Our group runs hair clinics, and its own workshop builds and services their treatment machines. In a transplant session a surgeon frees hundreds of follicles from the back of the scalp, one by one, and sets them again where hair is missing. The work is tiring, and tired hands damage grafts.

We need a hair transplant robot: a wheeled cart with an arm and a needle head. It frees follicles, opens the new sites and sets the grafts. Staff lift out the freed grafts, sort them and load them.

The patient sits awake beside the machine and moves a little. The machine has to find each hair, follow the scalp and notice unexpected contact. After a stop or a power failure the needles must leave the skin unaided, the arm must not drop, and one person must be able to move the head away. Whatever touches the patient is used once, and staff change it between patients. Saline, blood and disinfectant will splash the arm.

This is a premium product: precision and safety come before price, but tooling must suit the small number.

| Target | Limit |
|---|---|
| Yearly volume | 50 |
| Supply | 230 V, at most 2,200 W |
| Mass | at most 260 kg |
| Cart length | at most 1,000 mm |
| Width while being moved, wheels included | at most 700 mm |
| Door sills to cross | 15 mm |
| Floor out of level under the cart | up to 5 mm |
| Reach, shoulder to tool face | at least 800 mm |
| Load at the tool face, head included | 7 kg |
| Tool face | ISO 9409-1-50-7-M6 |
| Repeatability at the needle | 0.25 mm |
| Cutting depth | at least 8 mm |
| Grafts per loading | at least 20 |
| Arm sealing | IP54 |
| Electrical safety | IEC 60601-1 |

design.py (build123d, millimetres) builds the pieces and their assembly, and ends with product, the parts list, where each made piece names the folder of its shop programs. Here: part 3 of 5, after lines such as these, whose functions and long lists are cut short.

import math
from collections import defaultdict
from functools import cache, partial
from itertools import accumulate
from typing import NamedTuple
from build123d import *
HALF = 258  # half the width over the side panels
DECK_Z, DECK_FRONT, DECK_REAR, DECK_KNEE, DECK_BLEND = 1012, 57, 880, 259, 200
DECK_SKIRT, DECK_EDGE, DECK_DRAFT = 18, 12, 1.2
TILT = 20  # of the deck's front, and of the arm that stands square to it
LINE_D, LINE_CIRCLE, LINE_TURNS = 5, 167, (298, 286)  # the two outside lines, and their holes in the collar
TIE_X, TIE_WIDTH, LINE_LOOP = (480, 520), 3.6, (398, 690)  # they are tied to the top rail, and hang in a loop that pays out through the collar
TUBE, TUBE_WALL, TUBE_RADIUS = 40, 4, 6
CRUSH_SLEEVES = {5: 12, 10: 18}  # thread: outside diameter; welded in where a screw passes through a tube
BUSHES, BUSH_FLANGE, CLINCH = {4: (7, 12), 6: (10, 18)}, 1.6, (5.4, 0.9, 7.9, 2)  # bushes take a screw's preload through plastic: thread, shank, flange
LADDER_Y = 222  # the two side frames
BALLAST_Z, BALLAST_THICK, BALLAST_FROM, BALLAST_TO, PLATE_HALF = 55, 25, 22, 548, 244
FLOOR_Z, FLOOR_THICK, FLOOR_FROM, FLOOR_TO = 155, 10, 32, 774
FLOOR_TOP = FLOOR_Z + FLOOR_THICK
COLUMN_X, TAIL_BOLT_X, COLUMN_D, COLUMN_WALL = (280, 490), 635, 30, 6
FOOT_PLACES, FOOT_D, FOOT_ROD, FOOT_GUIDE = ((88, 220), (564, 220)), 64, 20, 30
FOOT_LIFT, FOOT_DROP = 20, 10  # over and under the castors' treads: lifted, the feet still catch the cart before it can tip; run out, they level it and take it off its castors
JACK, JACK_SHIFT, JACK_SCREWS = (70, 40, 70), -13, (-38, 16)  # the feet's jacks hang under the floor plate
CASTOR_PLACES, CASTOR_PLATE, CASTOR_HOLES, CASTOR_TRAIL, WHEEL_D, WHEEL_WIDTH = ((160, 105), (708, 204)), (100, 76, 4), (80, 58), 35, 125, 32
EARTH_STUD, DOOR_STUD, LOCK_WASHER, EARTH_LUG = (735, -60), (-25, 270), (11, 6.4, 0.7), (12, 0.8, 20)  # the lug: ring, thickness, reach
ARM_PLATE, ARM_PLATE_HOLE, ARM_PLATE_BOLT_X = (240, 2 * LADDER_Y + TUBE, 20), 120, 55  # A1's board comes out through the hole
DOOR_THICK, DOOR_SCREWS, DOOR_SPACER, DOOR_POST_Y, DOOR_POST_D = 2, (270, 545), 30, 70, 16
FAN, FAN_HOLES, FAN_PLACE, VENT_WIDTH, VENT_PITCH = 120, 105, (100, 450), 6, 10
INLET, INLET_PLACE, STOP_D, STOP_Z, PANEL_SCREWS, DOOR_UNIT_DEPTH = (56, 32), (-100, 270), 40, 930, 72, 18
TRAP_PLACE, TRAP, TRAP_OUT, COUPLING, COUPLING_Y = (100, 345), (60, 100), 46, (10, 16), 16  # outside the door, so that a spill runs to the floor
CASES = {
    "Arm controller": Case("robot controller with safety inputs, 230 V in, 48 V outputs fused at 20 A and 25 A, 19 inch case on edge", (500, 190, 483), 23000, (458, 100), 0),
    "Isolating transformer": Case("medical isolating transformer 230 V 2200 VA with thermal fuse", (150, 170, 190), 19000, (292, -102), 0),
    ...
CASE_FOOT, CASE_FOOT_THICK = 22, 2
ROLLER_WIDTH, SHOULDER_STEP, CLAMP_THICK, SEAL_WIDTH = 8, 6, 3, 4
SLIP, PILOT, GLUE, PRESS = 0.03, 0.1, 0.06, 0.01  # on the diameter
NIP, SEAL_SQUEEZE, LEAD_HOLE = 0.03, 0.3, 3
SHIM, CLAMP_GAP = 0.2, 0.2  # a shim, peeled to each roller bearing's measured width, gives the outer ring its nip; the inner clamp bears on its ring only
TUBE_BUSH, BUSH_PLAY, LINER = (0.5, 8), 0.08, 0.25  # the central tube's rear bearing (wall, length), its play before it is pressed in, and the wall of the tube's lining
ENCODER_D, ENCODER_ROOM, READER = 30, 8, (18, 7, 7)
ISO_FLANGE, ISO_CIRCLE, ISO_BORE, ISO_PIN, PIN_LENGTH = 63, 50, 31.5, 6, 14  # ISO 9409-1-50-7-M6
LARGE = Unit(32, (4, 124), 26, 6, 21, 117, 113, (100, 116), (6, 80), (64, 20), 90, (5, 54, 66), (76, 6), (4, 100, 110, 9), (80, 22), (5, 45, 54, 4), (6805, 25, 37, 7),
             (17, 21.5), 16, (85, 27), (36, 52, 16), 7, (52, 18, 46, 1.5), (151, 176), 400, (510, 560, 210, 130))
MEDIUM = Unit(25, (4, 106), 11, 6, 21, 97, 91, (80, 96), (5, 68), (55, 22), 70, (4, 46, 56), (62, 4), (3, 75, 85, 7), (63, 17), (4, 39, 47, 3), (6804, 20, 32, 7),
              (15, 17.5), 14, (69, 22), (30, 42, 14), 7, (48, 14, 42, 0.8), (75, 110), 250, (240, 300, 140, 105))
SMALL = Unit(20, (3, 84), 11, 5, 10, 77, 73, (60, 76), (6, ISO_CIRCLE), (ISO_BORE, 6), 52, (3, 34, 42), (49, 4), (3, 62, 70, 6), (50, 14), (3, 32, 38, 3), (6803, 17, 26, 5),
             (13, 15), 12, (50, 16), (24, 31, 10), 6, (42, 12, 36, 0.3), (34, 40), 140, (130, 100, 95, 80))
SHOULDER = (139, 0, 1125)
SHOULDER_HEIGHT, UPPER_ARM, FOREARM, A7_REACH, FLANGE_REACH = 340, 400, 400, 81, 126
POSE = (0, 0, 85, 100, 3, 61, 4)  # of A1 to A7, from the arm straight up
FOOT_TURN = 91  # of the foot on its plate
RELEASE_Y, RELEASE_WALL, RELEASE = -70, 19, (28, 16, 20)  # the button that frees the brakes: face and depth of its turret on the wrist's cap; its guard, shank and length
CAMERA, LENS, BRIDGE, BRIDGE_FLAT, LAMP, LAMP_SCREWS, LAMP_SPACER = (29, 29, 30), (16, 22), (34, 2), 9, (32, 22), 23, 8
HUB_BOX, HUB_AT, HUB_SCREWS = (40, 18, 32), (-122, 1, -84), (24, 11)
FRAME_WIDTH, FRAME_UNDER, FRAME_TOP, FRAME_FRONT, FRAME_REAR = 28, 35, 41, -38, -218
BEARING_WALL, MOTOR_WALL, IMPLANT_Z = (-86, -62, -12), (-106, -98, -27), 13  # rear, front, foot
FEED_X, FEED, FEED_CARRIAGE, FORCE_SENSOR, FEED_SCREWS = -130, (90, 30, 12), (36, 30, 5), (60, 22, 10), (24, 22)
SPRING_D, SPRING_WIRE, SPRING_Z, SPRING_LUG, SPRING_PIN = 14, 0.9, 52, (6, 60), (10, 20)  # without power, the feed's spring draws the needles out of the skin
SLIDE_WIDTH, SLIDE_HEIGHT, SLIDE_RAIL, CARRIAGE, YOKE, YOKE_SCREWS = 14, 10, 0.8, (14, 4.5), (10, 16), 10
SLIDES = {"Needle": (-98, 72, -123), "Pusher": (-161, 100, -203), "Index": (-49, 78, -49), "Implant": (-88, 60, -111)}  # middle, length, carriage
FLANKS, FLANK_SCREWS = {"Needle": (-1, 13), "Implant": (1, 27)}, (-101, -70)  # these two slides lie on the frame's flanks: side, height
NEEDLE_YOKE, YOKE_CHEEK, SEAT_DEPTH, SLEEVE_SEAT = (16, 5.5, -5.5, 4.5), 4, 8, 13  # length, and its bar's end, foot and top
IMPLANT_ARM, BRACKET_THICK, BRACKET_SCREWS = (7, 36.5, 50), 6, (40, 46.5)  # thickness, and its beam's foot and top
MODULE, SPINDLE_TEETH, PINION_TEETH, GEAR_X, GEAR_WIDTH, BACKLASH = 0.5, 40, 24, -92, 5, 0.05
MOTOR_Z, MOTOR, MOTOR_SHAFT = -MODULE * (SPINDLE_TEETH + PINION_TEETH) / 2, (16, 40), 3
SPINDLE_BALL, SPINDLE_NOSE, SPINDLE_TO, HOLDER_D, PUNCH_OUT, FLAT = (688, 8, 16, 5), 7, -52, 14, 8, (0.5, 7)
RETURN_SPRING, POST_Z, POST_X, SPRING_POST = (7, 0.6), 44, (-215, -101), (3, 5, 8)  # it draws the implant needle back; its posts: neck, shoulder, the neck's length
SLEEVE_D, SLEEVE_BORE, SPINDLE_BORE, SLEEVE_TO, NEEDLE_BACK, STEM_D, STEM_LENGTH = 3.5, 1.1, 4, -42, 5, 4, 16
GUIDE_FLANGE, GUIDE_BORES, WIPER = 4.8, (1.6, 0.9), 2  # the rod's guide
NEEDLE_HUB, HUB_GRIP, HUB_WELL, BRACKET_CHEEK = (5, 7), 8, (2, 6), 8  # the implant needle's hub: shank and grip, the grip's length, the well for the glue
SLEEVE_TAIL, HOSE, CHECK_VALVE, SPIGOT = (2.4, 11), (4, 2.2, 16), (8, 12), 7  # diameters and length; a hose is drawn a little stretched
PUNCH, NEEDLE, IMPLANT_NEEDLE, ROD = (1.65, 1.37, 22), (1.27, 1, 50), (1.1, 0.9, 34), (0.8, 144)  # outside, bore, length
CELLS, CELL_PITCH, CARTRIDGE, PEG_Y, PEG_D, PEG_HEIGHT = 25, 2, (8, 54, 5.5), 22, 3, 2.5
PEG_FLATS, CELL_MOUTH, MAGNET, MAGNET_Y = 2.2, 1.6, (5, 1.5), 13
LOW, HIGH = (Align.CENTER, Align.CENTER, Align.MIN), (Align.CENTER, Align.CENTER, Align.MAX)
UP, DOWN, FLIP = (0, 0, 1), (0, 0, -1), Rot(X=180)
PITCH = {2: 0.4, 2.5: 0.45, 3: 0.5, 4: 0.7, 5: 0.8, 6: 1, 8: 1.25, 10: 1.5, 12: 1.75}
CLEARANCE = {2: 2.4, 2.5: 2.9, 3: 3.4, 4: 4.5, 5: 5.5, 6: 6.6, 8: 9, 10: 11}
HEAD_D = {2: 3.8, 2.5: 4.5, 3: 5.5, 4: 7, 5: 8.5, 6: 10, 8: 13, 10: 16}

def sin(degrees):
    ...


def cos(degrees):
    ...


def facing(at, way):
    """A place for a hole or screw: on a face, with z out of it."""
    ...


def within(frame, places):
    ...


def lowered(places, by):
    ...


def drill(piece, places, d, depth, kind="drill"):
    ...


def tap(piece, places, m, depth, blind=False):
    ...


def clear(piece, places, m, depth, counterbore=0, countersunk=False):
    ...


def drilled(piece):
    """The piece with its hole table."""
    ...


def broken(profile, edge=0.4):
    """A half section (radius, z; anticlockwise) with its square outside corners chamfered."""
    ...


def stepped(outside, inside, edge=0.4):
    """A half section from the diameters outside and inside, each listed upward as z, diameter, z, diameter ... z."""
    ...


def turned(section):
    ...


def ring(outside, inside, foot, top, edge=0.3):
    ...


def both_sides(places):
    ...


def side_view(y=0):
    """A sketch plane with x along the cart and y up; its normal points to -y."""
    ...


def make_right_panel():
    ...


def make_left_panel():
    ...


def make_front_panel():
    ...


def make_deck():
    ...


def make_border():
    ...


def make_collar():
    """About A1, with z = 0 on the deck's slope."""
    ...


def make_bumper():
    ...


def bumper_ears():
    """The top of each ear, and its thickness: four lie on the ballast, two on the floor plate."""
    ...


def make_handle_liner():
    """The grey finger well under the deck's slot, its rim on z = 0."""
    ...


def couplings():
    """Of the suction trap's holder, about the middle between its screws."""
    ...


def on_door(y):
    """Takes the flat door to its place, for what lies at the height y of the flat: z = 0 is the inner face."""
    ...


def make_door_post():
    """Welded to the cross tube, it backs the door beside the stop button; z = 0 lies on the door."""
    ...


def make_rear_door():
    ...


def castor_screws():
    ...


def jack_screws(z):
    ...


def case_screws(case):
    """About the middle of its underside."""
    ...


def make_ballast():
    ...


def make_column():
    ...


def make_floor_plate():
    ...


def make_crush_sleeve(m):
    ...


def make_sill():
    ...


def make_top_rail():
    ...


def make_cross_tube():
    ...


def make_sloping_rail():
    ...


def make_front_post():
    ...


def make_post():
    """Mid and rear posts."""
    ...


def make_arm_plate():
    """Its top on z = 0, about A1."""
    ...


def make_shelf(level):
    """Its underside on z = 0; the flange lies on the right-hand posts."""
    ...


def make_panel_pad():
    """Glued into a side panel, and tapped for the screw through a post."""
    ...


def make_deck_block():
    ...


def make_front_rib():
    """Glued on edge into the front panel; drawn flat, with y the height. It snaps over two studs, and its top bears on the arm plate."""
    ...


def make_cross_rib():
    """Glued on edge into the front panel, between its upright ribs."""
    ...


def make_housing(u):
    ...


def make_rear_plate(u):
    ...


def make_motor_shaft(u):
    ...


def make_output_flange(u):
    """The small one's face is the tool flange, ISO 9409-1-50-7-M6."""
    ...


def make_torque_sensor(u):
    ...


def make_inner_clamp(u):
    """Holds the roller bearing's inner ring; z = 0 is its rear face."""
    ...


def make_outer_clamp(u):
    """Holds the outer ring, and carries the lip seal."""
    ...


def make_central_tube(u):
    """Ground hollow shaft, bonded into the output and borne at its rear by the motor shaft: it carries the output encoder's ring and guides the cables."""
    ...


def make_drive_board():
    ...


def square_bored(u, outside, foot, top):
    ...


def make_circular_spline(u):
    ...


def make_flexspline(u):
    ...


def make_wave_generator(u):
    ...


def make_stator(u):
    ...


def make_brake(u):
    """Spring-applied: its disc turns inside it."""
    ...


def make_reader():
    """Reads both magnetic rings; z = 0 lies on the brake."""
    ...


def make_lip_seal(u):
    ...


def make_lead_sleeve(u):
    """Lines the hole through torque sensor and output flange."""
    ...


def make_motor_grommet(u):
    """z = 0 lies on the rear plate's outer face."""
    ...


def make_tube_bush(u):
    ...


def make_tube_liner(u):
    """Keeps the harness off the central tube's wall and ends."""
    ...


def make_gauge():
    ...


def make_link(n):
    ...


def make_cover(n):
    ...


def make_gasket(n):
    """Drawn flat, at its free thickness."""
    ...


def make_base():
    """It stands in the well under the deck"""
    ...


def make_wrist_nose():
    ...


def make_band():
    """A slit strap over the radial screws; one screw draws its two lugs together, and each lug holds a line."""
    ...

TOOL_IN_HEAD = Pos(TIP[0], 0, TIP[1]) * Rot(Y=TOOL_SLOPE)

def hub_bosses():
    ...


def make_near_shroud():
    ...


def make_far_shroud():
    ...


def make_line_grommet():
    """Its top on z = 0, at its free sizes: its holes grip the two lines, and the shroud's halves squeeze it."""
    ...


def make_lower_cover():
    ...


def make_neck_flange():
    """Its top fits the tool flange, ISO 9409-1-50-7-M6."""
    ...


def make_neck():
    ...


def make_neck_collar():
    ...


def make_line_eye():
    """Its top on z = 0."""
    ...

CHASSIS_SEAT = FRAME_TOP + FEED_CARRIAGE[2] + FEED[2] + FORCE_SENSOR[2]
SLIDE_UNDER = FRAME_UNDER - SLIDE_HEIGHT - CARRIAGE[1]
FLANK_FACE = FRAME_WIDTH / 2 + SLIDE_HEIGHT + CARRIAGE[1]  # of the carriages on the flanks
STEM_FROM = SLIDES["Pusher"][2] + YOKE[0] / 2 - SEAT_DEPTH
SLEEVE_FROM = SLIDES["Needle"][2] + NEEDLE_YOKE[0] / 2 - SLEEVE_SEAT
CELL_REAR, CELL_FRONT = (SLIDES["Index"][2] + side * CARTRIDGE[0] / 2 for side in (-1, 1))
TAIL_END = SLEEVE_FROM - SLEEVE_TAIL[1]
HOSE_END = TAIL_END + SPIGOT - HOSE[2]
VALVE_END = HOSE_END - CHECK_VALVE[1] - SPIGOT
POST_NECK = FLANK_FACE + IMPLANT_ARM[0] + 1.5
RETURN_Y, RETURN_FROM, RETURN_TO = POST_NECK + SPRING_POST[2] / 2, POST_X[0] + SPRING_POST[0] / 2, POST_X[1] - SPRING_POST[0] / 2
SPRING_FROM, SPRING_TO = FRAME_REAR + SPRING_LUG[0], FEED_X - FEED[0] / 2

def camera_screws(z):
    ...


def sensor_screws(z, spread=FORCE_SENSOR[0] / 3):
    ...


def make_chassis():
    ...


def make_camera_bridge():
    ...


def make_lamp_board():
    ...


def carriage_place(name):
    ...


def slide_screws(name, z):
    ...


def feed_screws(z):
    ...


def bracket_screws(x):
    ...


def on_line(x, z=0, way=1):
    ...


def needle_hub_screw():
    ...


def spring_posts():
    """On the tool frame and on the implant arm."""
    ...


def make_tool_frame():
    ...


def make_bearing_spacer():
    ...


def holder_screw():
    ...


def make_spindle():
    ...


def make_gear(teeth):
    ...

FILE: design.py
def holder_section():
    rear = BEARING_WALL[1] + 2
    return broken([(SPINDLE_NOSE / 2, rear), (HOLDER_D / 2, rear), (HOLDER_D / 2, SPINDLE_TO + 2), (SPINDLE_NOSE / 2 + 0.5, SPINDLE_TO + 8), (SPINDLE_NOSE / 2 + 0.5, -PUNCH[2] - 4), (1.8, -PUNCH_OUT),
                   (PUNCH[0] / 2 + 0.025, -PUNCH_OUT), (PUNCH[0] / 2 + 0.025, -PUNCH[2] - 1), (SPINDLE_BORE / 2, -PUNCH[2] - 1.5), (SPINDLE_BORE / 2, SPINDLE_TO + 1), (SPINDLE_NOSE / 2, SPINDLE_TO + 0.5)], 0.3)


def make_punch_holder():
    with BuildPart() as holder:
        add(turned(holder_section()))
        tap(holder, holder_screw(), 3, HOLDER_D / 2 - 2)
    return drilled(holder)


def make_cannula(sizes, slant=0):
    """A fine tube with its tip on z = 0: ground to a cone all round, or cut on a slant, with a funnel at its rear."""
    outside, bore, length = sizes
    with BuildPart() as tube:
        flare = (CELL_MOUTH - bore) / 2
        rear = [(bore / 2, 2 - length), (bore / 2 + flare, -length), (outside / 2 + flare, -length), (outside / 2, 2 - length)] if slant else [(bore / 2, -length), (outside / 2, -length)]
        add(turned([*rear, (outside / 2, -1), ((outside if slant else bore + 0.04) / 2, 0), (bore / 2, 0)]))
        if slant:
            split(bisect_by=Plane((outside / 2, 0, 0), z_dir=(cos(slant), 0, -sin(slant))))
    return tube.part


def sleeve_section():
    return stepped((TAIL_END, SLEEVE_TAIL[0], SLEEVE_FROM, SLEEVE_D, SLEEVE_TO), (TAIL_END, SLEEVE_BORE, SLEEVE_TO), 0.2)


def make_needle_sleeve():
    """The harvest needle's hub: its shoulder, on the floor of the yoke's seat, sets the needle's depth, and its tail takes the suction hose."""
    with BuildPart() as sleeve:
        add(turned(sleeve_section()))
        drill(sleeve, [Pos(Z=SLEEVE_TO)], NEEDLE[0] + SLIP, SLEEVE_TO + NEEDLE[2] + NEEDLE_BACK)
    return drilled(sleeve)


def make_pusher_stem():
    """The pusher rod's hub."""
    with BuildPart() as stem:
        add(ring(STEM_D, 0, STEM_FROM, STEM_FROM + STEM_LENGTH, 0))
        drill(stem, [Pos(Z=STEM_FROM + STEM_LENGTH)], ROD[0] + 0.05, 8)
    return drilled(stem)


def make_pusher_rod():
    foot = STEM_FROM + STEM_LENGTH - 8
    return ring(ROD[0], 0, foot, foot + ROD[1], 0)


def guide_section():
    rear, front, tip = BEARING_WALL[1] - SEAT_DEPTH, BEARING_WALL[1], CELL_REAR - 0.3
    return stepped((rear, STEM_D + GLUE, front, GUIDE_FLANGE, tip), (rear, GUIDE_BORES[0], front, GUIDE_BORES[1], tip), 0.2)


def make_rod_guide():
    """Leads the rod into the cells, and keeps its wet end off the frame. A set screw holds it against its shoulder."""
    return turned(guide_section())


def needle_hub_section():
    rear, shoulder = CELL_FRONT + 3, FRAME_FRONT + BRACKET_THICK
    return stepped((rear, NEEDLE_HUB[0] - 2 * SLIP, shoulder, NEEDLE_HUB[1], shoulder + HUB_GRIP), (rear, HUB_WELL[0], rear + HUB_WELL[1], IMPLANT_NEEDLE[0] + 0.05, shoulder + HUB_GRIP), 0.3)


def make_needle_hub():
    """It slips into its bracket, and drops out when the set screw is slackened."""
    return turned(needle_hub_section())


def make_feed_spring():
    return ring(SPRING_D, SPRING_D - 2 * SPRING_WIRE, 0, SPRING_TO - SPRING_FROM, 0)


def make_implant_spring():
    d, wire = RETURN_SPRING
    return ring(d, d - 2 * wire, 0, RETURN_TO - RETURN_FROM, 0)


def yoke_screws(z):
    return [facing((0, side * YOKE_SCREWS / 2, z), DOWN) for side in (-1, 1)]


def flank_screws(name, thick):
    """Through a piece of that thickness, into the carriage of a slide on a flank."""
    return within(carriage_place(name), yoke_screws(SLIDE_UNDER - thick))


def stem_screw():
    return [facing((SLIDES["Pusher"][2], 0, IMPLANT_Z - STEM_D / 2 - 3), DOWN)]


def sleeve_screw():
    return [facing((SLEEVE_FROM + SLEEVE_SEAT - SEAT_DEPTH / 2, NEEDLE_YOKE[1], 0), (0, 1, 0))]


def make_pusher_yoke():
    """Hangs under its carriage; the stem bottoms in its seat."""
    x, _, foot = stem_screw()[0].position
    with BuildPart() as yoke:
        with Locations((x, 0, SLIDE_UNDER)):
            Box(*YOKE, SLIDE_UNDER - foot, align=HIGH)
        drill(yoke, on_line(x + YOKE[0] / 2, IMPLANT_Z), STEM_D + 0.1, SEAT_DEPTH, "flat")
        clear(yoke, within(Pos(x), yoke_screws(foot)), 3, SLIDE_UNDER - foot)
        tap(yoke, stem_screw(), 3, IMPLANT_Z - foot)
    return drilled(yoke)


def make_needle_yoke():
    """Reaches from its carriage in to the punch's line: the sleeve bottoms in its front, and the sleeve's tail stands out of its rear."""
    x, top, (length, end, foot, bar) = SLIDES["Needle"][2], FLANKS["Needle"][1] + YOKE[1] / 2, NEEDLE_YOKE
    outer = -FLANK_FACE - YOKE_CHEEK
    with BuildPart() as yoke:
        with BuildSketch(Plane.YZ.offset(x)) as outline:
            Polygon((outer, foot), (end, foot), (end, bar), (-FRAME_WIDTH / 2, bar), (-FRAME_WIDTH / 2 - 4, 0), (-FLANK_FACE, 0), (-FLANK_FACE, top), (outer, top), align=None)
            fillet(outline.vertices().filter_by(lambda v: v.Y == 0), 3.5)
        extrude(amount=length / 2, both=True)
        drill(yoke, on_line(x + length / 2), SLEEVE_TAIL[0] + 0.2, length)
        drill(yoke, on_line(x + length / 2), SLEEVE_D + 0.1, SLEEVE_SEAT, "flat")
        clear(yoke, flank_screws("Needle", YOKE_CHEEK), 3, YOKE_CHEEK)
        tap(yoke, sleeve_screw(), 3, end - 1)
    return drilled(yoke)


def make_implant_arm():
    """Reaches from its carriage forward over the index slide."""
    x, foot, (thick, beam, top) = SLIDES["Implant"][2], FLANKS["Implant"][1] - YOKE[1] / 2 - 1, IMPLANT_ARM
    rear, front = x - CARRIAGE[0] / 2, x + CARRIAGE[0] / 2
    with BuildPart() as arm:
        with BuildSketch(side_view(FLANK_FACE + thick)) as outline:
            Polygon((rear, foot), (front, foot), (front, beam), (FRAME_FRONT, beam), (FRAME_FRONT, top), (front, top), (rear, beam + 2), align=None)
            fillet(outline.vertices().filter_by(lambda v: v.X == front and v.Y > foot), 5.5)
        extrude(amount=thick)
        clear(arm, flank_screws("Implant", thick), 3, thick)
        tap(arm, bracket_screws(FRAME_FRONT), 3, 7.5, blind=True)
        tap(arm, spring_posts()[1:], 3, thick)
    return drilled(arm)


def holder_pair(y, way=UP):
    """Pegs or magnets, on the face between holder and cartridge."""
    return [facing((0, side * y, IMPLANT_Z + CARTRIDGE[2] / 2), way) for side in (-1, 1)]


def make_cartridge_holder():
    """A bar under the index slide's carriage."""
    foot = IMPLANT_Z + CARTRIDGE[2] / 2
    with BuildPart() as holder:
        with Locations((0, 0, SLIDE_UNDER)):
            Box(CARTRIDGE[0] + 2, CARTRIDGE[1], SLIDE_UNDER - foot, align=HIGH)
        clear(holder, yoke_screws(foot), 3, SLIDE_UNDER - foot, countersunk=True)
        drill(holder, holder_pair(PEG_Y, DOWN), PEG_D, SLIDE_UNDER - foot, "ream")
        drill(holder, holder_pair(MAGNET_Y, DOWN), MAGNET[0] + 0.1, MAGNET[1], "flat")
    return drilled(holder)


def make_cartridge():
    """One graft lies in each cell; two pegs locate it, one of them with flats, and two magnets hold it."""
    with BuildPart() as cartridge:
        with Locations((0, 0, IMPLANT_Z)):
            Box(*CARTRIDGE)
        with Locations(*holder_pair(PEG_Y)):
            Cylinder(PEG_D / 2 - SLIP, PEG_HEIGHT, align=LOW)
        chamfer(cartridge.edges().group_by(Axis.Z)[-1], 0.4)
        with Locations(holder_pair(PEG_Y)[1]), GridLocations(0, PEG_FLATS + 1, 1, 2):
            Box(PEG_D, 1, PEG_HEIGHT, align=LOW, mode=Mode.SUBTRACT)
        drill(cartridge, holder_pair(MAGNET_Y), MAGNET[0] + 0.1, MAGNET[1], "flat")
        cells = [facing((-CARTRIDGE[0] / 2, (k - CELLS // 2) * CELL_PITCH, IMPLANT_Z), (-1, 0, 0)) for k in range(CELLS)]
        drill(cartridge, cells, IMPLANT_NEEDLE[0], CARTRIDGE[0])
        drill(cartridge, cells, CELL_MOUTH, (CELL_MOUTH - IMPLANT_NEEDLE[0]) / 2, "sink")
    return drilled(cartridge)


def make_needle_bracket():
    """Holds the implant needle's hub in front of the cartridge. It is set once, on a gauge pin through the frame's guide hole, and stays on."""
    front, r, (thick, beam, top) = FRAME_FRONT + BRACKET_THICK, NEEDLE_HUB[1] / 2 + 1, IMPLANT_ARM
    with BuildPart() as bracket:
        with BuildSketch(Plane.YZ.offset(FRAME_FRONT)) as outline:
            Polygon((-BRACKET_CHEEK, IMPLANT_Z - r), (r, IMPLANT_Z - r), (FLANK_FACE + thick + 1, beam), (FLANK_FACE + thick + 1, top), (FLANK_FACE - 1, top), (0, IMPLANT_Z + r),
                    (-BRACKET_CHEEK, IMPLANT_Z + r), align=None)
            fillet(outline.vertices().filter_by(lambda v: v.X == 0), 4)
            fillet(outline.vertices().filter_by(lambda v: v.X == -BRACKET_CHEEK or v.X >= r), 2)
        extrude(amount=BRACKET_THICK)
        clear(bracket, bracket_screws(front), 3, BRACKET_THICK)
        drill(bracket, on_line(front, IMPLANT_Z), NEEDLE_HUB[0], BRACKET_THICK, "ream")
        tap(bracket, needle_hub_screw(), 3, BRACKET_CHEEK - 1)
    return drilled(bracket)


# ================================================================ where the links stand
FOOT = Pos(SHOULDER) * Rot(Y=-TILT) * Pos(Z=-SHOULDER_HEIGHT)
WELL = Pos(SHOULDER) * Rot(Y=-TILT) * Pos(Z=(DECK_Z - SHOULDER[2]) * cos(TILT) - (DECK_KNEE - SHOULDER[0]) * sin(TILT))
SLOPE = FOOT * Pos(Z=-ARM_PLATE[2] - TUBE / 2)
BASE = FOOT * Rot(Z=FOOT_TURN)
AT_SHOULDER = BASE * Rot(Z=POSE[0]) * Pos(Z=SHOULDER_HEIGHT)
AT_ELBOW = AT_SHOULDER * Rot(Y=POSE[1]) * Rot(Z=POSE[2]) * Pos(Z=UPPER_ARM)
AT_WRIST = AT_ELBOW * Rot(Y=POSE[3]) * Rot(Z=POSE[4]) * Pos(Z=FOREARM)
FRAMES = {0: BASE, 1: AT_SHOULDER, 2: AT_SHOULDER * Rot(Y=POSE[1]) * Rot(X=180), 3: AT_ELBOW, 4: AT_ELBOW * Rot(Y=POSE[3]) * Rot(X=180), 5: AT_WRIST, 6: AT_WRIST * Rot(Y=POSE[5])}
HEAD = FRAMES[6] * Rot(Z=POSE[6]) * Pos(Z=FLANGE_REACH) * Rot(X=180)
TOOL = HEAD * TOOL_IN_HEAD


# ================================================================ bought parts
def threaded(part, threads):
    """threads: whether male, size, place of its start, length."""
    part.threads = [{"male": male, "d": m, "pitch": PITCH[m], "from": list(place.position), "to": list((place * Pos(Z=-length)).position)} for male, m, place, length in threads]
    return part


def tapped(piece):
    return threaded(piece.part, [(False, hole.d, hole.place, hole.depth) for hole in piece.holes if hole.kind == "tap"])


def make_screw(standard, m, length):
    """z = 0 is the face that bears, or the top of a countersunk or set screw."""
    top = {"ISO4762": m, "ISO7380": 0.55 * m}.get(standard, 0)
    with BuildPart() as screw:
        Cylinder(m / 2, length, align=HIGH)
        if standard == "ISO4762":
            Cylinder(HEAD_D[m] / 2, top, align=LOW)
        if standard == "ISO7380":
            with BuildSketch(Plane.XZ):
                with BuildLine():
                    dome = RadiusArc((0.95 * m, 0), (0.45 * m, top), -m)
                    Polyline(dome @ 1, (0, top), (0, 0), dome @ 0)
                make_face()
            revolve(axis=Axis.Z)
        if standard == "ISO10642":
            Cone(m / 2, 1.12 * m, 0.62 * m, align=HIGH)
        with BuildSketch(Plane.XY.offset(top)):
            RegularPolygon({"ISO4762": 0.4, "ISO4026": 0.25}.get(standard, 0.32) * m, 6, major_radius=False)
        extrude(amount=-0.4 * m, mode=Mode.SUBTRACT)
    return screw.part


def make_bush(m, length):
    """Its flange lies on z = 0."""
    return turned(stepped((-length, BUSHES[m][0], 0, BUSHES[m][1], BUSH_FLANGE), (-length, CLEARANCE[m], BUSH_FLANGE), 0.2))


def make_cable_tie():
    """Round a frame tube and the two lines that lie along its +y face."""
    with BuildPart() as tie:
        with BuildSketch(Plane.YZ), Locations((LINE_D / 2, 0)):
            RectangleRounded(TUBE + LINE_D + 2, TUBE + 2, TUBE_RADIUS + 1)
            with Locations((0, -TUBE / 2 - 2)):
                Rectangle(4, 4)
            RectangleRounded(TUBE + LINE_D, TUBE, TUBE_RADIUS, mode=Mode.SUBTRACT)
        extrude(amount=TIE_WIDTH / 2, both=True)
    return tie.part


def make_spacer(m, length):
    """Its stud points to -z."""
    stud = min(2 * m, 6)
    with BuildPart() as spacer:
        with BuildSketch():
            RegularPolygon(HEAD_D[m] / 2 - 0.25, 6, major_radius=False)
        extrude(amount=length)
        Cylinder(m / 2, stud, align=HIGH)
        with Locations((0, 0, length)):
            Cylinder(m / 2, min(length - 2, 10), align=HIGH, mode=Mode.SUBTRACT)
    return threaded(spacer.part, [(True, m, Pos(), stud), (False, m, Pos(Z=length), min(length - 2, 10))])


def make_nut(m, flats, height):
    with BuildPart() as nut:
        with BuildSketch():
            RegularPolygon(flats / 2, 6, major_radius=False)
            Circle(m / 2, mode=Mode.SUBTRACT)
        extrude(amount=height)
    return nut.part


def make_diamond_pin():
    """Its lower half is pressed in; the upper half is relieved along x, toward the other locator."""
    with BuildPart() as pin:
        add(turned(stepped((0, ISO_PIN + PRESS, PIN_LENGTH / 2, ISO_PIN - SLIP, PIN_LENGTH), (0, 0, PIN_LENGTH), 0.6)))
        with BuildSketch(Plane.XY.offset(PIN_LENGTH / 2)):
            Circle(ISO_PIN)
            Polygon((-2, 0), (0, -4.5), (2, 0), (0, 4.5), align=None, mode=Mode.SUBTRACT)
        extrude(amount=PIN_LENGTH, mode=Mode.SUBTRACT)
    return pin.part


def make_earth_lug():
    """Its barrel points to -y."""
    d, thick, reach = EARTH_LUG
    with BuildPart() as lug:
        with BuildSketch():
            Circle(d / 2)
            Rectangle(d / 3, reach, align=(Align.CENTER, Align.MAX))
            Circle(LOCK_WASHER[1] / 2, mode=Mode.SUBTRACT)
        extrude(amount=thick)
        with Locations((0, -reach * 0.8, 0)):
            Box(d / 3, reach * 0.4, d / 3, align=LOW)
    return lug.part


def make_race(ball, outer):
    _, bore, outside, width = ball
    middle = round(bore + (outside - bore) * 0.32, 1)
    return ring(outside, middle + 0.5, 0, width) if outer else ring(middle, bore, 0, width)


def make_roller_ring(u, outer):
    middle = sum(u.roller) / 2
    return ring(*((u.roller[1], middle + 0.2) if outer else (middle - 0.2, u.roller[0])), u.roller_foot, u.roller_top)


CASTOR_TOP = FLOOR_Z - CASTOR_PLATE[2]


def make_castor_plate():
    with BuildPart() as plate:
        with BuildSketch(Plane.XY.offset(CASTOR_TOP)):
            RectangleRounded(*CASTOR_PLATE[:2], 8)
            with GridLocations(*CASTOR_HOLES, 2, 2):
                Circle(CLEARANCE[8] / 2, mode=Mode.SUBTRACT)
        extrude(amount=CASTOR_PLATE[2])
        with Locations((0, 0, CASTOR_TOP)):
            Cylinder(WHEEL_WIDTH, 8, align=HIGH)
            Cylinder(8, 16, align=HIGH)
    return plate.part


def make_castor_fork():
    top, axle = CASTOR_TOP - 8.05, (-CASTOR_TRAIL, WHEEL_D / 2)
    with BuildPart() as fork:
        with BuildSketch(Plane.XZ):
            Polygon((WHEEL_WIDTH, top), (-WHEEL_WIDTH, top), (axle[0] - 14, axle[1]), (axle[0] + 14, axle[1] - 2), align=None)
            with Locations(axle):
                Circle(14)
        extrude(amount=WHEEL_WIDTH / 2 + 4, both=True)
        with Locations((0, 0, top - 8)):
            Box(WHEEL_D, WHEEL_WIDTH + 1, WHEEL_D, align=HIGH, mode=Mode.SUBTRACT)
        add(ring(2 * WHEEL_WIDTH, 0, top - 8, top))
        Cylinder(8.05, 2 * FLOOR_Z, mode=Mode.SUBTRACT)
        with Locations(Pos(axle[0], 0, axle[1]) * Rot(X=90)):
            Cylinder(6, WHEEL_WIDTH + 11)
    return fork.part


def make_castor_wheel():
    half, tread = WHEEL_WIDTH / 2, WHEEL_D / 2
    with BuildPart() as wheel:
        with BuildSketch(Plane.XZ) as section:
            side = [(6.05, half), (16, half), (20, half / 3), (tread - 18, half / 3), (tread - 14, half), (tread, half)]
            Polygon(*[(r, -z) for r, z in side], *side[::-1], align=None)
            fillet(section.vertices().group_by(Axis.X)[-1], 8)
        revolve(axis=Axis.Z)
    return wheel.part


def make_foot():
    """The jack's rod with its pad."""
    top, rod = FLOOR_Z - JACK[2] + FOOT_GUIDE + FOOT_DROP, FOOT_ROD / 2
    return turned([(0, 0), (FOOT_D / 2, 0), (FOOT_D / 2, 8), (rod + 2, 18), (rod + 2, 28), (rod, 28), (rod, top), (0, top)])


def make_jack():
    with BuildPart() as jack:
        with BuildSketch(Plane.XY.offset(FLOOR_Z)), Locations((JACK_SHIFT, 0)):
            RectangleRounded(*JACK[:2], 6)
        extrude(amount=-JACK[2])
        drill(jack, [facing((0, 0, FLOOR_Z - JACK[2]), DOWN)], FOOT_ROD + PILOT, FOOT_GUIDE + FOOT_DROP + FOOT_LIFT + 1)
        tap(jack, jack_screws(FLOOR_Z), 6, 12)
    return tapped(jack)


def make_case(case):
    length, width, height = case.size
    with BuildPart() as box:
        with BuildSketch():
            RectangleRounded(length, width, 4)
        extrude(amount=height)
        Box(length + 2 * CASE_FOOT, width * 0.7, CASE_FOOT_THICK, align=LOW)
        clear(box, lowered(case_screws(case), -CASE_FOOT_THICK), 4 if case.shelf else 6, CASE_FOOT_THICK)
    return box.part


def fan_screws(z):
    return [Pos(i * FAN_HOLES / 2, k * FAN_HOLES / 2, z) for i in (-1, 1) for k in (-1, 1)]


def make_fan():
    """z = 0 lies on the door."""
    with BuildPart() as fan:
        with BuildSketch():
            RectangleRounded(FAN, FAN, 6)
            Circle(FAN / 2 - 2, mode=Mode.SUBTRACT)
            Circle(FAN / 6)
            with PolarLocations(FAN * 0.31, 7):
                Rectangle(FAN * 0.38, 3, rotation=10)
        extrude(amount=-25)
        tap(fan, fan_screws(0), 4, 25)
    return tapped(fan)


def panel_screws(z):
    return [Pos(side * PANEL_SCREWS / 2, 0, z) for side in (-1, 1)]


def make_door_unit(name):
    """The stop button, the mains inlet or the connector panel; z = 0 lies on the door's inner face."""
    face = DOOR_THICK + 2
    with BuildPart() as unit:
        Box(PANEL_SCREWS + 12, STOP_D + 8, 8, align=HIGH)
        Box(*INLET, DOOR_UNIT_DEPTH, align=HIGH)
        if name == "Stop button":
            add(turned(stepped((0, STOP_D / 2, 10, STOP_D, 22), (0, 0, 22), 3)))
        else:
            Box(*INLET, face, align=LOW)
            with Locations((INLET[0] / 3, 0, face)):  # the rocker of the breaker, or of the feet
                Box(12, 22, 3, align=LOW)
        if name == "Mains inlet":  # IEC 60320 C20
            with Locations((-INLET[0] / 6, 0, face)):
                Box(29, 21, 20, align=HIGH, mode=Mode.SUBTRACT)
        if name == "Connector panel":  # M16 for the pendant, RJ45 for the workstation
            with Locations((-INLET[0] / 3, 0, face)):
                Cylinder(7, 14, align=HIGH, mode=Mode.SUBTRACT)
            with Locations((0, 0, face)):
                Box(12, 11, 16, align=HIGH, mode=Mode.SUBTRACT)
        tap(unit, panel_screws(0), 4, 8)
    return tapped(unit)


def make_release_button():
    """Sunk in its guard; z = 0 lies on the turret's face."""
    guard, shank, length = RELEASE
    return turned(stepped((-length, shank, 0, guard, 8), (-length, 0, 3, guard - 6, 8), 0.5))


TRAP_IN_HOLDER = Pos(0, -TRAP[1] - 15, TRAP_OUT) * Rot(X=-90)  # the jar's foot, with z up


def make_trap_holder():
    """A cup on a back plate, with two hose couplings through the door; z = 0 lies on the door's outer face, and y is up."""
    with BuildPart() as holder:
        Box(PANEL_SCREWS + 12, STOP_D + 8, 8, align=LOW)
        Box(TRAP[0] / 2, TRAP[1] + 18, TRAP_OUT - TRAP[0] / 2 - 1, align=(Align.CENTER, Align.MAX, Align.MIN))
        add(TRAP_IN_HOLDER * turned(stepped((-3, TRAP[0] + 5, TRAP[1] / 2), (-3, 0, 0, TRAP[0] + 1, TRAP[1] / 2), 0)))
        with Locations(*couplings()):
            Cylinder(COUPLING[0] / 2, 2 * COUPLING[1])
            Cylinder(COUPLING[0] / 4, 2 * COUPLING[1], mode=Mode.SUBTRACT)
        tap(holder, [place * FLIP for place in panel_screws(0)], 4, 8)
    return tapped(holder)


def make_trap():
    d, height = TRAP
    with BuildPart() as trap:
        add(turned([(0, 0), (d / 2, 0), (d / 2, height - 8), (d / 2 + 0.5, height - 8), (d / 2 + 0.5, height), (0, height), (0, height - 2), (d / 2 - 2, height - 2), (d / 2 - 2, 2), (0, 2)]))
        with Locations((0, 0, height)), GridLocations(2 * COUPLING_Y, 0, 2, 1):
            Cylinder(3, 8, align=LOW)
            Cylinder(2, 16, mode=Mode.SUBTRACT)
    return trap.part


def make_check_valve():
    """Along the punch's line. It lets nothing run back toward the patient."""
    (d, length), tip = CHECK_VALVE, HOSE_END + SPIGOT
    return turned(stepped((VALVE_END, LINE_D - 1, HOSE_END - length, d, HOSE_END, SLEEVE_TAIL[0], tip), (VALVE_END, SLEEVE_BORE + 0.3, tip), 0.3))

def make_spring_post(foot):
    """Its stud points to -z; the spring's hook lies in the neck under its head."""
    neck, shoulder, length = SPRING_POST
    with BuildPart() as post:
        add(turned(stepped((-6, 3, 0, shoulder, foot, neck, foot + length, shoulder, foot + length + 2), (-6, 0, foot + length + 2), 0)))
        with BuildSketch(Plane.XY.offset(foot + length + 2)):
            RegularPolygon(1, 6, major_radius=False)
        extrude(amount=-1.5, mode=Mode.SUBTRACT)
    return threaded(post.part, [(True, 3, Pos(), 6)])


def make_camera():
    """z = 0 is its front, and the lens looks to -z."""
    with BuildPart() as camera:
        Box(*CAMERA, align=LOW)
        chamfer(camera.edges().filter_by(Axis.Z), 1)
        Cylinder(LENS[0] / 2, LENS[1], align=HIGH)
        tap(camera, camera_screws(0), 3, 6)
    return tapped(camera)


def make_hub_box():
    with BuildPart() as box:
        with Locations(HUB_AT):
            Box(*HUB_BOX)
        fillet(box.edges().filter_by(Axis.Y), 3)
        clear(box, lowered(hub_bosses(), -HUB_BOX[1]), 3, HUB_BOX[1])
    return box.part


def make_force_sensor():
    foot = CHASSIS_SEAT - FORCE_SENSOR[2]
    with BuildPart() as sensor:
        with Locations((FEED_X, 0, foot)):
            Box(*FORCE_SENSOR, align=LOW)
        clear(sensor, sensor_screws(foot), 4, FORCE_SENSOR[2], counterbore=4.5)
        tap(sensor, sensor_screws(foot, FORCE_SENSOR[0] - 12), 4, FORCE_SENSOR[2])
    return tapped(sensor)


def make_feed_body():
    foot = FRAME_TOP + FEED_CARRIAGE[2]
    with BuildPart() as body:
        with Locations((FEED_X, 0, foot)):
            Box(*FEED, align=LOW)
            Box(FEED[0], FEED[1] / 3, 1.9, align=HIGH)  # the rail
        clear(body, sensor_screws(foot - 2, FORCE_SENSOR[0] - 12), 4, FEED[2] + 2, counterbore=6.5)
    return body.part


def make_feed_carriage():
    with BuildPart() as carriage:
        with Locations((FEED_X, 0, FRAME_TOP)):
            Box(*FEED_CARRIAGE[:2], FEED_CARRIAGE[2] - 0.05, align=LOW)
        with Locations((FEED_X, 0, FRAME_TOP + FEED_CARRIAGE[2] - 2)):
            Box(FEED[0], FEED[1] / 3 + 0.1, 2, align=LOW, mode=Mode.SUBTRACT)
        tap(carriage, feed_screws(FRAME_TOP), 3, FEED_CARRIAGE[2])
    return tapped(carriage)


def make_slide_body(name):
    with BuildPart() as body:
        Box(SLIDES[name][1], SLIDE_WIDTH, SLIDE_HEIGHT, align=HIGH)
        Box(SLIDES[name][1], SLIDE_WIDTH / 3, SLIDE_HEIGHT + SLIDE_RAIL, align=HIGH)  # the rail
        if name in FLANKS:
            clear(body, slide_screws(name, -SLIDE_HEIGHT - SLIDE_RAIL), 3, SLIDE_HEIGHT + SLIDE_RAIL, counterbore=SLIDE_RAIL + 4)
        else:
            tap(body, slide_screws(name, 0), 3, 6)
    return tapped(body)


def make_slide_carriage(across):
    with BuildPart() as carriage:
        with Locations((0, 0, SLIDE_UNDER)):
            Box(CARRIAGE[0], YOKE[1], CARRIAGE[1] - 0.05, align=LOW)
        with Locations(Pos(Z=SLIDE_UNDER + CARRIAGE[1] - SLIDE_RAIL - 0.1) * Rot(Z=90 * across)):
            Box(2 * YOKE[1], SLIDE_WIDTH / 3 + 0.1, 2, align=LOW, mode=Mode.SUBTRACT)
        tap(carriage, yoke_screws(SLIDE_UNDER), 3, CARRIAGE[1] - (SLIDE_RAIL + 0.1) * across)
    return tapped(carriage)


def make_spindle_motor():
    front = MOTOR_WALL[1]
    return turned(stepped((front - MOTOR[1], MOTOR[0] - SLIP, front), (front - MOTOR[1], 0, front - 10, MOTOR_SHAFT + 0.05, front)))


# ================================================================ parts list
PIECES, MAKERS, PLACES, BODIES = {}, {}, defaultdict(list), defaultdict(list, cart=[])
JOINS, JOINTS, COUPLES, DRIVES, CABLES = [], [], [], [], []
WHITE, GREY, BLACK, STEEL, ALUMINIUM = "white paint", "#77787b paint", "black plastic", "stainless steel", "aluminium"
ALLOY, STRONG_ALLOY, CAST_ALLOY, MILD_STEEL, STAINLESS = "aluminium 6061-T6", "aluminium 7075-T6", "aluminium A356", "mild steel S235", "stainless steel 303"


def made(name, maker, material, finish, **words):
    MAKERS[name], PIECES[name] = maker, {"folder": name.lower().replace(" ", "_"), "material": material, "finish": finish, **words}


def bought(name, maker, sold_as, finish=None, grams=None, **words):
    MAKERS[name], PIECES[name] = maker, {"bought": sold_as, **({"finish": finish, "grams": grams} if finish else {}), **words}


made("Right panel", make_right_panel, "ABS", WHITE)
made("Left panel", make_left_panel, "ABS", WHITE)
made("Front panel", make_front_panel, "ABS", WHITE)
made("Deck", make_deck, "ABS", WHITE)
made("Deck border", make_border, "ABS", "#77787b plastic")
made("Arm collar", make_collar, "PA12", GREY)
made("Handle liner", make_handle_liner, "ABS", "#a5a6a8 plastic")
made("Bumper", make_bumper, "foam", "#77787b plastic")
made("Rear door", make_rear_door, "aluminium 5052-H32", WHITE)
made("Panel pad", make_panel_pad, "ABS", "white plastic")
made("Deck block", make_deck_block, "ABS", "white plastic")
made("Front rib", make_front_rib, "ABS", "white plastic")
made("Cross rib", make_cross_rib, "ABS", "white plastic")
for name, maker in (("Ballast", make_ballast), ("Column", make_column), ("Floor plate", make_floor_plate), ("Sill", make_sill), ("Top rail", make_top_rail), ("Cross tube", make_cross_tube),
                    ("Sloping rail", make_sloping_rail), ("Front post", make_front_post), ("Post", make_post), ("Door post", make_door_post), ("Arm plate", make_arm_plate)):
    made(name, maker, MILD_STEEL, "dark grey paint")
for m in CRUSH_SLEEVES:
    made(f"Crush sleeve M{m}", partial(make_crush_sleeve, m), MILD_STEEL, "dark grey paint")
SHELVES = dict(enumerate(("Lower shelf", "Middle shelf", "Upper shelf"), 1))
for level, name in SHELVES.items():
    made(name, partial(make_shelf, level), "galvanised steel DX51D", "zinc steel")
for name, case in CASES.items():
    bought(name, partial(make_case, case), case.sold_as, "dark grey paint", case.grams)
CASTOR = "swivel castor 125 mm with lock, 150 kg"
bought("Castor plate", make_castor_plate, CASTOR, "zinc steel", 300)
bought("Castor fork", make_castor_fork, CASTOR, "#a5a6a8 paint", 380)
bought("Castor wheel", make_castor_wheel, CASTOR, "dark grey plastic", 350)
FOOT_JACK = f"electric levelling jack, motor 24 V 20 W with self-locking screw and end switches, 1500 N, stroke {FOOT_LIFT + FOOT_DROP}"
bought("Foot jack", make_jack, FOOT_JACK, "dark grey paint", 550)
bought("Floor foot", make_foot, FOOT_JACK, "#a5a6a8 plastic", 300)
bought("Nut M3", partial(make_nut, 3, 5.5, 2.4), "ISO4032 M3")
bought("Fan", make_fan, "fan 120 mm 24 V 3 W with filter", BLACK, 160)
bought("Mains inlet", partial(make_door_unit, "Mains inlet"), "mains inlet IEC 60320 C20 with two-pole breaker 10 A, auxiliary contact and filter", BLACK, 180)
bought("Connector panel", partial(make_door_unit, "Connector panel"), "panel interface with M16 socket, RJ45 socket and rocker, 24 V", BLACK, 110)
bought("Trap holder", make_trap_holder, "wall holder for a suction jar, with two bulkhead hose couplings", "white plastic", 160)
bought("Suction trap", make_trap, "suction trap 250 ml with overflow valve and filter", "clear", 70)
bought("Stop button", partial(make_door_unit, "Stop button"), "emergency stop button, two channels, 24 V", "red plastic", 90)
bought("Release button", make_release_button, "sealed guarded push button IP67, hold to run, 48 V 1 A", "yellow plastic", 20)
bought("Dowel", partial(ring, ISO_PIN, 0, 0, PIN_LENGTH, 0.6), f"ISO2338 {ISO_PIN}x{PIN_LENGTH}")
bought("Diamond pin", make_diamond_pin, f"diamond locating pin {ISO_PIN} x {PIN_LENGTH}, hardened", "steel", 2.5)
bought("Earth lug", make_earth_lug, "ring terminal M6 for the earth wire", "copper", 1.5, material="copper")
bought("Lock washer", partial(ring, *LOCK_WASHER[:2], 0, LOCK_WASHER[2], 0), "serrated lock washer DIN 6798 A6", "zinc steel", 0.3, material="spring steel")
bought("Nut M6", partial(make_nut, 6, 10, 5.2), "ISO4032 M6")
bought("Clinch nut", partial(turned, stepped((-CLINCH[1], CLINCH[0], 0, *CLINCH[2:]), (-CLINCH[1], 4, CLINCH[3]), 0)), "CLINCH M4")
bought("Cable tie", make_cable_tie, f"cable tie {TIE_WIDTH} mm, as cord grip", BLACK, 0.8, material="PA6", flexible=True)
bought("Magnet", partial(ring, MAGNET[0], 0, 0, MAGNET[1], 0.2), "MAGNET {}x{}".format(*MAGNET))
bought("Insert", partial(ring, 4, 3, -4, 0, 0), "INSERT M3x4")

for u in (LARGE, MEDIUM, SMALL):
    for name, maker, material, finish in (("Drive housing", make_housing, ALLOY, ALUMINIUM), ("Rear plate", make_rear_plate, ALLOY, ALUMINIUM), ("Motor shaft", make_motor_shaft, "steel C45", "steel"),
                                          ("Output flange", make_output_flange, STRONG_ALLOY, ALUMINIUM), ("Torque sensor", make_torque_sensor, STRONG_ALLOY, ALUMINIUM),
                                          ("Inner clamp", make_inner_clamp, MILD_STEEL, "blackened steel"), ("Outer clamp", make_outer_clamp, ALLOY, ALUMINIUM),
                                          ("Central tube", make_central_tube, "hardened shaft steel", "steel")):
        made(f"{name} {u.size}", partial(maker, u), material, finish)
    gear, motor, brake, roller = u.grams
    sold = (f"strain wave reducer component set, size {u.size}", f"frameless motor {u.stator[0]} mm 48 V {u.watts} W", f"spring-applied brake {u.brake[3]} N m 48 V 8 W",
            f"crossed roller bearing {u.roller[0]} x {u.roller[1]} x {ROLLER_WIDTH}")
    bought(f"Circular spline {u.size}", partial(make_circular_spline, u), sold[0], "steel", round(gear * 0.35))
    bought(f"Flexspline {u.size}", partial(make_flexspline, u), sold[0], "steel", round(gear * 0.2))
    bought(f"Wave generator {u.size}", partial(make_wave_generator, u), sold[0], "steel", round(gear * 0.45))
    bought(f"Stator {u.size}", partial(make_stator, u), sold[1], "copper", round(motor * 0.78))
    bought(f"Rotor {u.size}", partial(ring, u.rotor[1], u.rotor[0], u.rotor_foot, u.rotor_foot + u.rotor[2]), sold[1], "blackened steel", round(motor * 0.22))
    bought(f"Brake {u.size}", partial(make_brake, u), sold[2], "blackened steel", round(brake * 0.95))
    bought(f"Brake disc {u.size}", partial(square_bored, u, u.brake[2] - 8, u.back_foot - 5, u.back_foot - 2), sold[2], "brown plastic", round(brake * 0.05))
    bought(f"Roller inner ring {u.size}", partial(make_roller_ring, u, False), sold[3], "steel", round(roller * 0.48))
    bought(f"Roller outer ring {u.size}", partial(make_roller_ring, u, True), sold[3], "steel", round(roller * 0.52))
    bought(f"Motor code ring {u.size}", partial(square_bored, u, ENCODER_D, u.brake_foot - 3.5, u.brake_foot - 0.5), f"magnetic encoder ring {ENCODER_D} mm, square bore", "blackened steel", 6)
    bought(f"Output code ring {u.size}", partial(ring, ENCODER_D, u.tube + GLUE, u.end, u.end + 3), f"magnetic encoder ring {ENCODER_D} mm, bore {u.tube}", "blackened steel", 9)
    bought(f"Lip seal {u.size}", partial(make_lip_seal, u), f"lip seal {u.roller[0] + SHOULDER_STEP} x {u.roller[1]} x {SEAL_WIDTH}", "black rubber", 5, material="rubber NBR")
    bought(f"Bearing shim {u.size}", partial(ring, u.roller[1] - PILOT, u.room, u.roller_top, u.roller_top + SHIM, 0), f"laminated shim {u.room} x {u.roller[1]}, peeled to suit", "steel", round(u.room / 135, 2), material="stainless steel 304")
    bought(f"Tube bush {u.size}", partial(make_tube_bush, u), f"thin-wall PTFE plain bearing {u.tube} x {u.shaft[0]} x {TUBE_BUSH[1]}", "brown plastic", 0.8, material="PTFE")
    bought(f"Tube liner {u.size}", partial(make_tube_liner, u), f"flanged nylon insulating sleeve {u.tube - 2} mm, as grommet", "white plastic", 1, material="PA6")
    bought(f"Motor grommet {u.size}", partial(make_motor_grommet, u), f"silicone sleeve {u.motor_leads} mm, as grommet", "white rubber", 0.1, material="silicone")
    bought(f"Lead sleeve {u.size}", partial(make_lead_sleeve, u), f"silicone sleeve {LEAD_HOLE} mm, as grommet", "white rubber", 0.15, material="silicone")
for ball in (LARGE.ball, MEDIUM.ball, SMALL.ball, SPINDLE_BALL):
    bought(f"Inner ring {ball[0]}", partial(make_race, ball, False), f"BEARING {ball[0]}")
    bought(f"Outer ring {ball[0]}", partial(make_race, ball, True), f"BEARING {ball[0]}")
bought("Encoder reader", make_reader, "two-track magnetic encoder read head 3.3 V 0.3 W", BLACK, 4)
bought("Strain gauge", make_gauge, "foil strain gauge 350 ohm 3.3 V", "copper", 0.01)
made("Drive board", make_drive_board, "FR4", "green plastic")
made("Arm base", make_base, CAST_ALLOY, WHITE)
made("Wrist nose", make_wrist_nose, ALLOY, ALUMINIUM)
made("Cable band", make_band, "PA12", "#8d8e91 paint", flexible=True)
LINK_NAMES = {1: "Shoulder", 2: "Upper arm", 3: "Elbow", 4: "Forearm", 5: "Wrist fork", 6: "Wrist"}
for n, name in LINK_NAMES.items():
    made(f"{name} link", partial(make_link, n), CAST_ALLOY, WHITE)
    made(f"{name} cover", partial(make_cover, n), "PA12", WHITE)
    made(f"{name} gasket", partial(make_gasket, n), "foam", "light grey rubber")

made("Neck flange", make_neck_flange, STAINLESS, STEEL)
made("Neck", make_neck, STAINLESS, STEEL)
made("Neck collar", make_neck_collar, ALLOY, "#404042 paint")
made("Line eye", make_line_eye, "acetal (POM)", "#404042 plastic")
made("Line grommet", make_line_grommet, "rubber EPDM", "dark grey rubber")
made("Near shroud", make_near_shroud, "PA12", WHITE)
made("Far shroud", make_far_shroud, "PA12", WHITE)
made("Lower cover", make_lower_cover, "PA12", GREY)
for name, maker in (("Head chassis", make_chassis), ("Tool frame", make_tool_frame), ("Needle yoke", make_needle_yoke), ("Pusher yoke", make_pusher_yoke), ("Implant arm", make_implant_arm),
                    ("Cartridge holder", make_cartridge_holder), ("Needle bracket", make_needle_bracket), ("Bearing spacer", make_bearing_spacer)):
    made(name, maker, ALLOY, ALUMINIUM)
made("Camera bridge", make_camera_bridge, "aluminium 5052-H32", ALUMINIUM)
made("Lamp board", make_lamp_board, "FR4", "white plastic")
for name, maker in (("Spindle", make_spindle), ("Spindle gear", partial(make_gear, SPINDLE_TEETH))):
    made(name, maker, STAINLESS, STEEL)
made("Pinion", partial(make_gear, PINION_TEETH), "brass C360", "brass")
# The four needle sets are glued, packed and sterilised at the works, and used once. Their plastic hubs insulate the patient from the head's metal.
for name, maker in (("Punch holder", make_punch_holder), ("Needle sleeve", make_needle_sleeve), ("Needle hub", make_needle_hub), ("Pusher stem", make_pusher_stem), ("Rod guide", make_rod_guide)):
    made(name, maker, "PC", "light grey plastic")
made("Pusher rod", make_pusher_rod, "stainless steel 304", STEEL)
made("Feed spring", make_feed_spring, "stainless steel 304", STEEL)
made("Implant spring", make_implant_spring, "stainless steel 304", STEEL)
made("Graft cartridge", make_cartridge, "acrylic", "clear")
bought("Punch", partial(make_cannula, PUNCH), "dissecting punch, bore 1.37 mm", STEEL, 0.1, material="stainless steel 304")
bought("Harvest needle", partial(make_cannula, NEEDLE), "coring needle, bore 1.0 mm", STEEL, 0.2, material="stainless steel 304")
bought("Implant needle", partial(make_cannula, IMPLANT_NEEDLE, 20), "needle 19 gauge, bore 0.9 mm, with funnel", STEEL, 0.05, material="stainless steel 304")
bought("Punch wiper", partial(ring, SPINDLE_BORE + 0.1, NEEDLE[0] - 0.1, -PUNCH[2] - 1.5 - WIPER, -PUNCH[2] - 1.5, 0), f"wiper ring 1.2 x {SPINDLE_BORE} x {WIPER}", "white rubber", 0.03, material="silicone")
bought("Suction hose", partial(ring, *HOSE[:2], HOSE_END, HOSE_END + HOSE[2], 0), "silicone hose 2 x 4, single use", "white rubber", 0.2, material="silicone")
bought("Check valve", make_check_valve, "single-use duckbill check valve with hose spigots", "clear", 0.8, material="PC")
SPRING_POSTS = {"Long spring post": POST_NECK - FRAME_WIDTH / 2, "Short spring post": POST_NECK - FLANK_FACE - IMPLANT_ARM[0]}
for name, foot in SPRING_POSTS.items():
    bought(name, partial(make_spring_post, foot), f"post for a tension spring, M3, {foot + SPRING_POST[2] + 2:g} long", STEEL, round(0.17 * foot + 1.1, 1), material="stainless steel 304")
bought("Spring pin", partial(ring, SPRING_PIN[0], 0, 0, SPRING_PIN[1], 0.6), "ISO2338 {}x{}".format(*SPRING_PIN))
bought("Camera", make_camera, "industrial camera 29 mm with lens, 60 frames a second, 5 V 2.5 W", BLACK, 85)
bought("Head controller", make_hub_box, "six-axis miniature motion controller with camera hub, 24 V 60 W", BLACK, 60)
bought("Force sensor", make_force_sensor, "shear force sensor 50 N 5 V", ALUMINIUM, 40)
FEED_SLIDE, SPINDLE_MOTOR = "linear servo actuator on a ball rail, motor 24 V 12 W with encoder, stroke 20", "brushless motor 16 mm 24 V 15 W with gearhead"
bought("Feed slide", make_feed_body, FEED_SLIDE, BLACK, 150)
bought("Feed carriage", make_feed_carriage, FEED_SLIDE, STEEL, 35)
for name in SLIDES:
    sold = f"miniature linear servo actuator on a ball rail, motor 24 V 3 W with encoder, {SLIDES[name][1]} long"
    bought(f"{name} slide", partial(make_slide_body, name), sold, BLACK, round(SLIDES[name][1] * 0.6))
    bought(f"{name} carriage", partial(make_slide_carriage, name == "Index"), sold, STEEL, 6)
bought("Spindle motor", make_spindle_motor, SPINDLE_MOTOR, STEEL, 42)
bought("Spindle motor shaft", partial(ring, MOTOR_SHAFT, 0, MOTOR_WALL[1] - 9.9, GEAR_X + GEAR_WIDTH), SPINDLE_MOTOR, STEEL, 1.1)


@cache
def shape(name):
    return MAKERS[name]()


def copies(name):
    return [place * shape(name) for place in PLACES[name]]


# ================================================================ order of assembly
def numbers(vector):
    return [round(v, 5) for v in vector]


def toward(frame, way=UP):
    return numbers((frame * Pos(way)).position - frame.position)


def put(name, place, body, *joins):
    """Places a copy, and returns its name. joins: (the other copy, how)."""
    PLACES[name].append(place)
    copy = f"{name}-{len(PLACES[name])}"
    BODIES[body].append(copy)
    JOINS.extend([copy, other, how] for other, how in joins)
    return copy


def last(name):
    return f"{name}-{len(PLACES[name])}"


def step(copies, way=None, travel=0):
    return [{"put": [copies] if isinstance(copies, str) else copies, **({"from": list(way), "travel": travel} if way else {})}]


def group(name, steps, way, travel):
    return [{"group": name, "steps": steps}, *step("@" + name, way, travel)]


def along_axes(name, places, body, travel, *joins, detour=None):
    """Copies that each come in along their own z: one step for each direction. detour gives the further moves from a place to the open."""
    ways = defaultdict(list)
    for place in places:
        ways[tuple(toward(place, (0, 0, travel))), *(detour(place.position) if detour else ())].append(put(name, place, body, *joins))
    return [{"put": names, "path": path} for path, names in ways.items()]


def sideways(at):
    return [(0, math.copysign(2 * HALF, at.Y), 0)]


def under_the_skirt(at):
    return [tuple(toward(FOOT, (0, 0, -DECK_SKIRT))), *sideways(at)]


def screws(m, length, places, body, standard="ISO4762", detour=None, lock=False):
    name = f"{SCREW_NAMES[standard]} M{m}x{length}" + ", thread lock" * lock
    bought(name, partial(make_screw, standard, m, length), f"{standard} M{m}x{length}")
    return along_axes(name, places, body, length + (7 if detour is sideways else 1), detour=detour)


locked_screws = partial(screws, lock=True)  # with a patch of thread lock


def bushed_screws(m, length, thick, places, detour=None):
    """Through a plastic piece of that thickness on the cart."""
    name = f"Flanged bush {m}x{thick}"
    bought(name, partial(make_bush, m, thick), f"flanged distance sleeve for M{m}, {thick} long", "zinc steel", round(0.01 * m * m * (thick + 8), 1))
    return along_axes(name, places, "cart", thick + 1, detour=detour) + screws(m, length, lowered(places, -BUSH_FLANGE), "cart", detour=detour)


def spacers(m, length, places, body):
    name = f"Spacer M{m}x{length}"
    bought(name, partial(make_spacer, m, length), f"hexagon spacer M{m} x {length}, male and female", "brass", round(0.02 * m * m * length, 1))
    return along_axes(name, places, body, 7)


SCREW_NAMES = {"ISO4762": "Cap screw", "ISO10642": "Countersunk screw", "ISO7380": "Button screw", "ISO4026": "Set screw"}


def hinge(name, on, moves, frame, **words):
    JOINTS.append({"name": name, "type": "hinge", "on": on, "moves": moves, "at": numbers(frame.position), "axis": toward(frame), **words})


def fit_case(name, z):
    case = CASES[name]
    at = Pos(*case.at, z)
    return step(put(name, at, "cart"), UP, 20) + locked_screws(*((4, 8) if case.shelf else (6, 10)), lowered(within(at, case_screws(case)), -CASE_FOOT_THICK), "cart")


EARTHS, LUG_TOP = (Pos(*EARTH_STUD, FLOOR_TOP), on_door(0) * Pos(DOOR_STUD) * FLIP * Rot(Z=180)), LOCK_WASHER[2] + EARTH_LUG[1]


def fit_lug(place):
    return along_axes("Lock washer", [place], "cart", 12) + along_axes("Earth lug", [place * Pos(Z=LOCK_WASHER[2])], "cart", 12)


def build_undercarriage():
    top = BALLAST_Z + BALLAST_THICK
    steps = step(put("Ballast", Pos(), "cart"))
    steps += along_axes("Column", [Pos(*at, top) for at in both_sides([(x, LADDER_Y) for x in COLUMN_X])], "cart", 20)
    floor = step(put("Floor plate", Pos(), "cart"))
    for k, at in enumerate(both_sides(CASTOR_PLACES), 1):
        axle = Pos(at) * Pos(-CASTOR_TRAIL, 0, WHEEL_D / 2) * Rot(X=90)
        floor += step([put("Castor plate", Pos(at), "cart"), put("Castor fork", Pos(at), f"castor {k}"), put("Castor wheel", axle, f"wheel {k}")], DOWN, 20)
        hinge(f"swivel {k}", "cart", f"castor {k}", Pos(*at, CASTOR_TOP - 10))
        hinge(f"roll {k}", f"castor {k}", f"wheel {k}", axle)
    floor += locked_screws(8, 12, lowered(castor_screws(), -CASTOR_PLATE[2]), "cart")
    floor += fit_lug(EARTHS[0]) + screws(6, 10, lowered(EARTHS[:1], -LUG_TOP), "cart")
    steps += group("floor", floor, UP, 100)
    for k, at in enumerate(both_sides(FOOT_PLACES), 1):
        jack = [put("Foot jack", Pos(at), "cart"), put("Floor foot", Pos(at), f"foot {k}")]
        steps += step(jack, (0, math.copysign(1, at[1]), 0), FOOT_D) + locked_screws(6, 20, within(Pos(at), jack_screws(FLOOR_TOP)), "cart", "ISO10642")
        JOINTS.append({"name": f"foot {k}", "type": "slide", "on": "cart", "moves": f"foot {k}", "at": [*at, FLOOR_Z - JACK[2]], "axis": UP, "range": [-FOOT_DROP, FOOT_LIFT]})
        DRIVES.append({"joint": f"foot {k}", "by": jack, "rated": 1500, "peak": 2000, "speed": 4, "brake": True})
    steps += step(put("Bumper", Pos(), "cart"), UP, 130)
    for length, ears in ((20, bumper_ears()[:4]), (35, bumper_ears()[4:])):
        steps += bushed_screws(6, length, ears[0][1], [place for place, _ in ears])
    return steps


def weld_tube(name, place, m, holes, way, *others):
    """A tube is welded to the others, and its crush sleeves into it."""
    tube = put(name, place, "cart", *[(other, "weld") for other in others])
    return step(tube, way, 20) + along_axes(f"Crush sleeve M{m}", within(place, holes), "cart", TUBE + 5, (tube, "weld"))
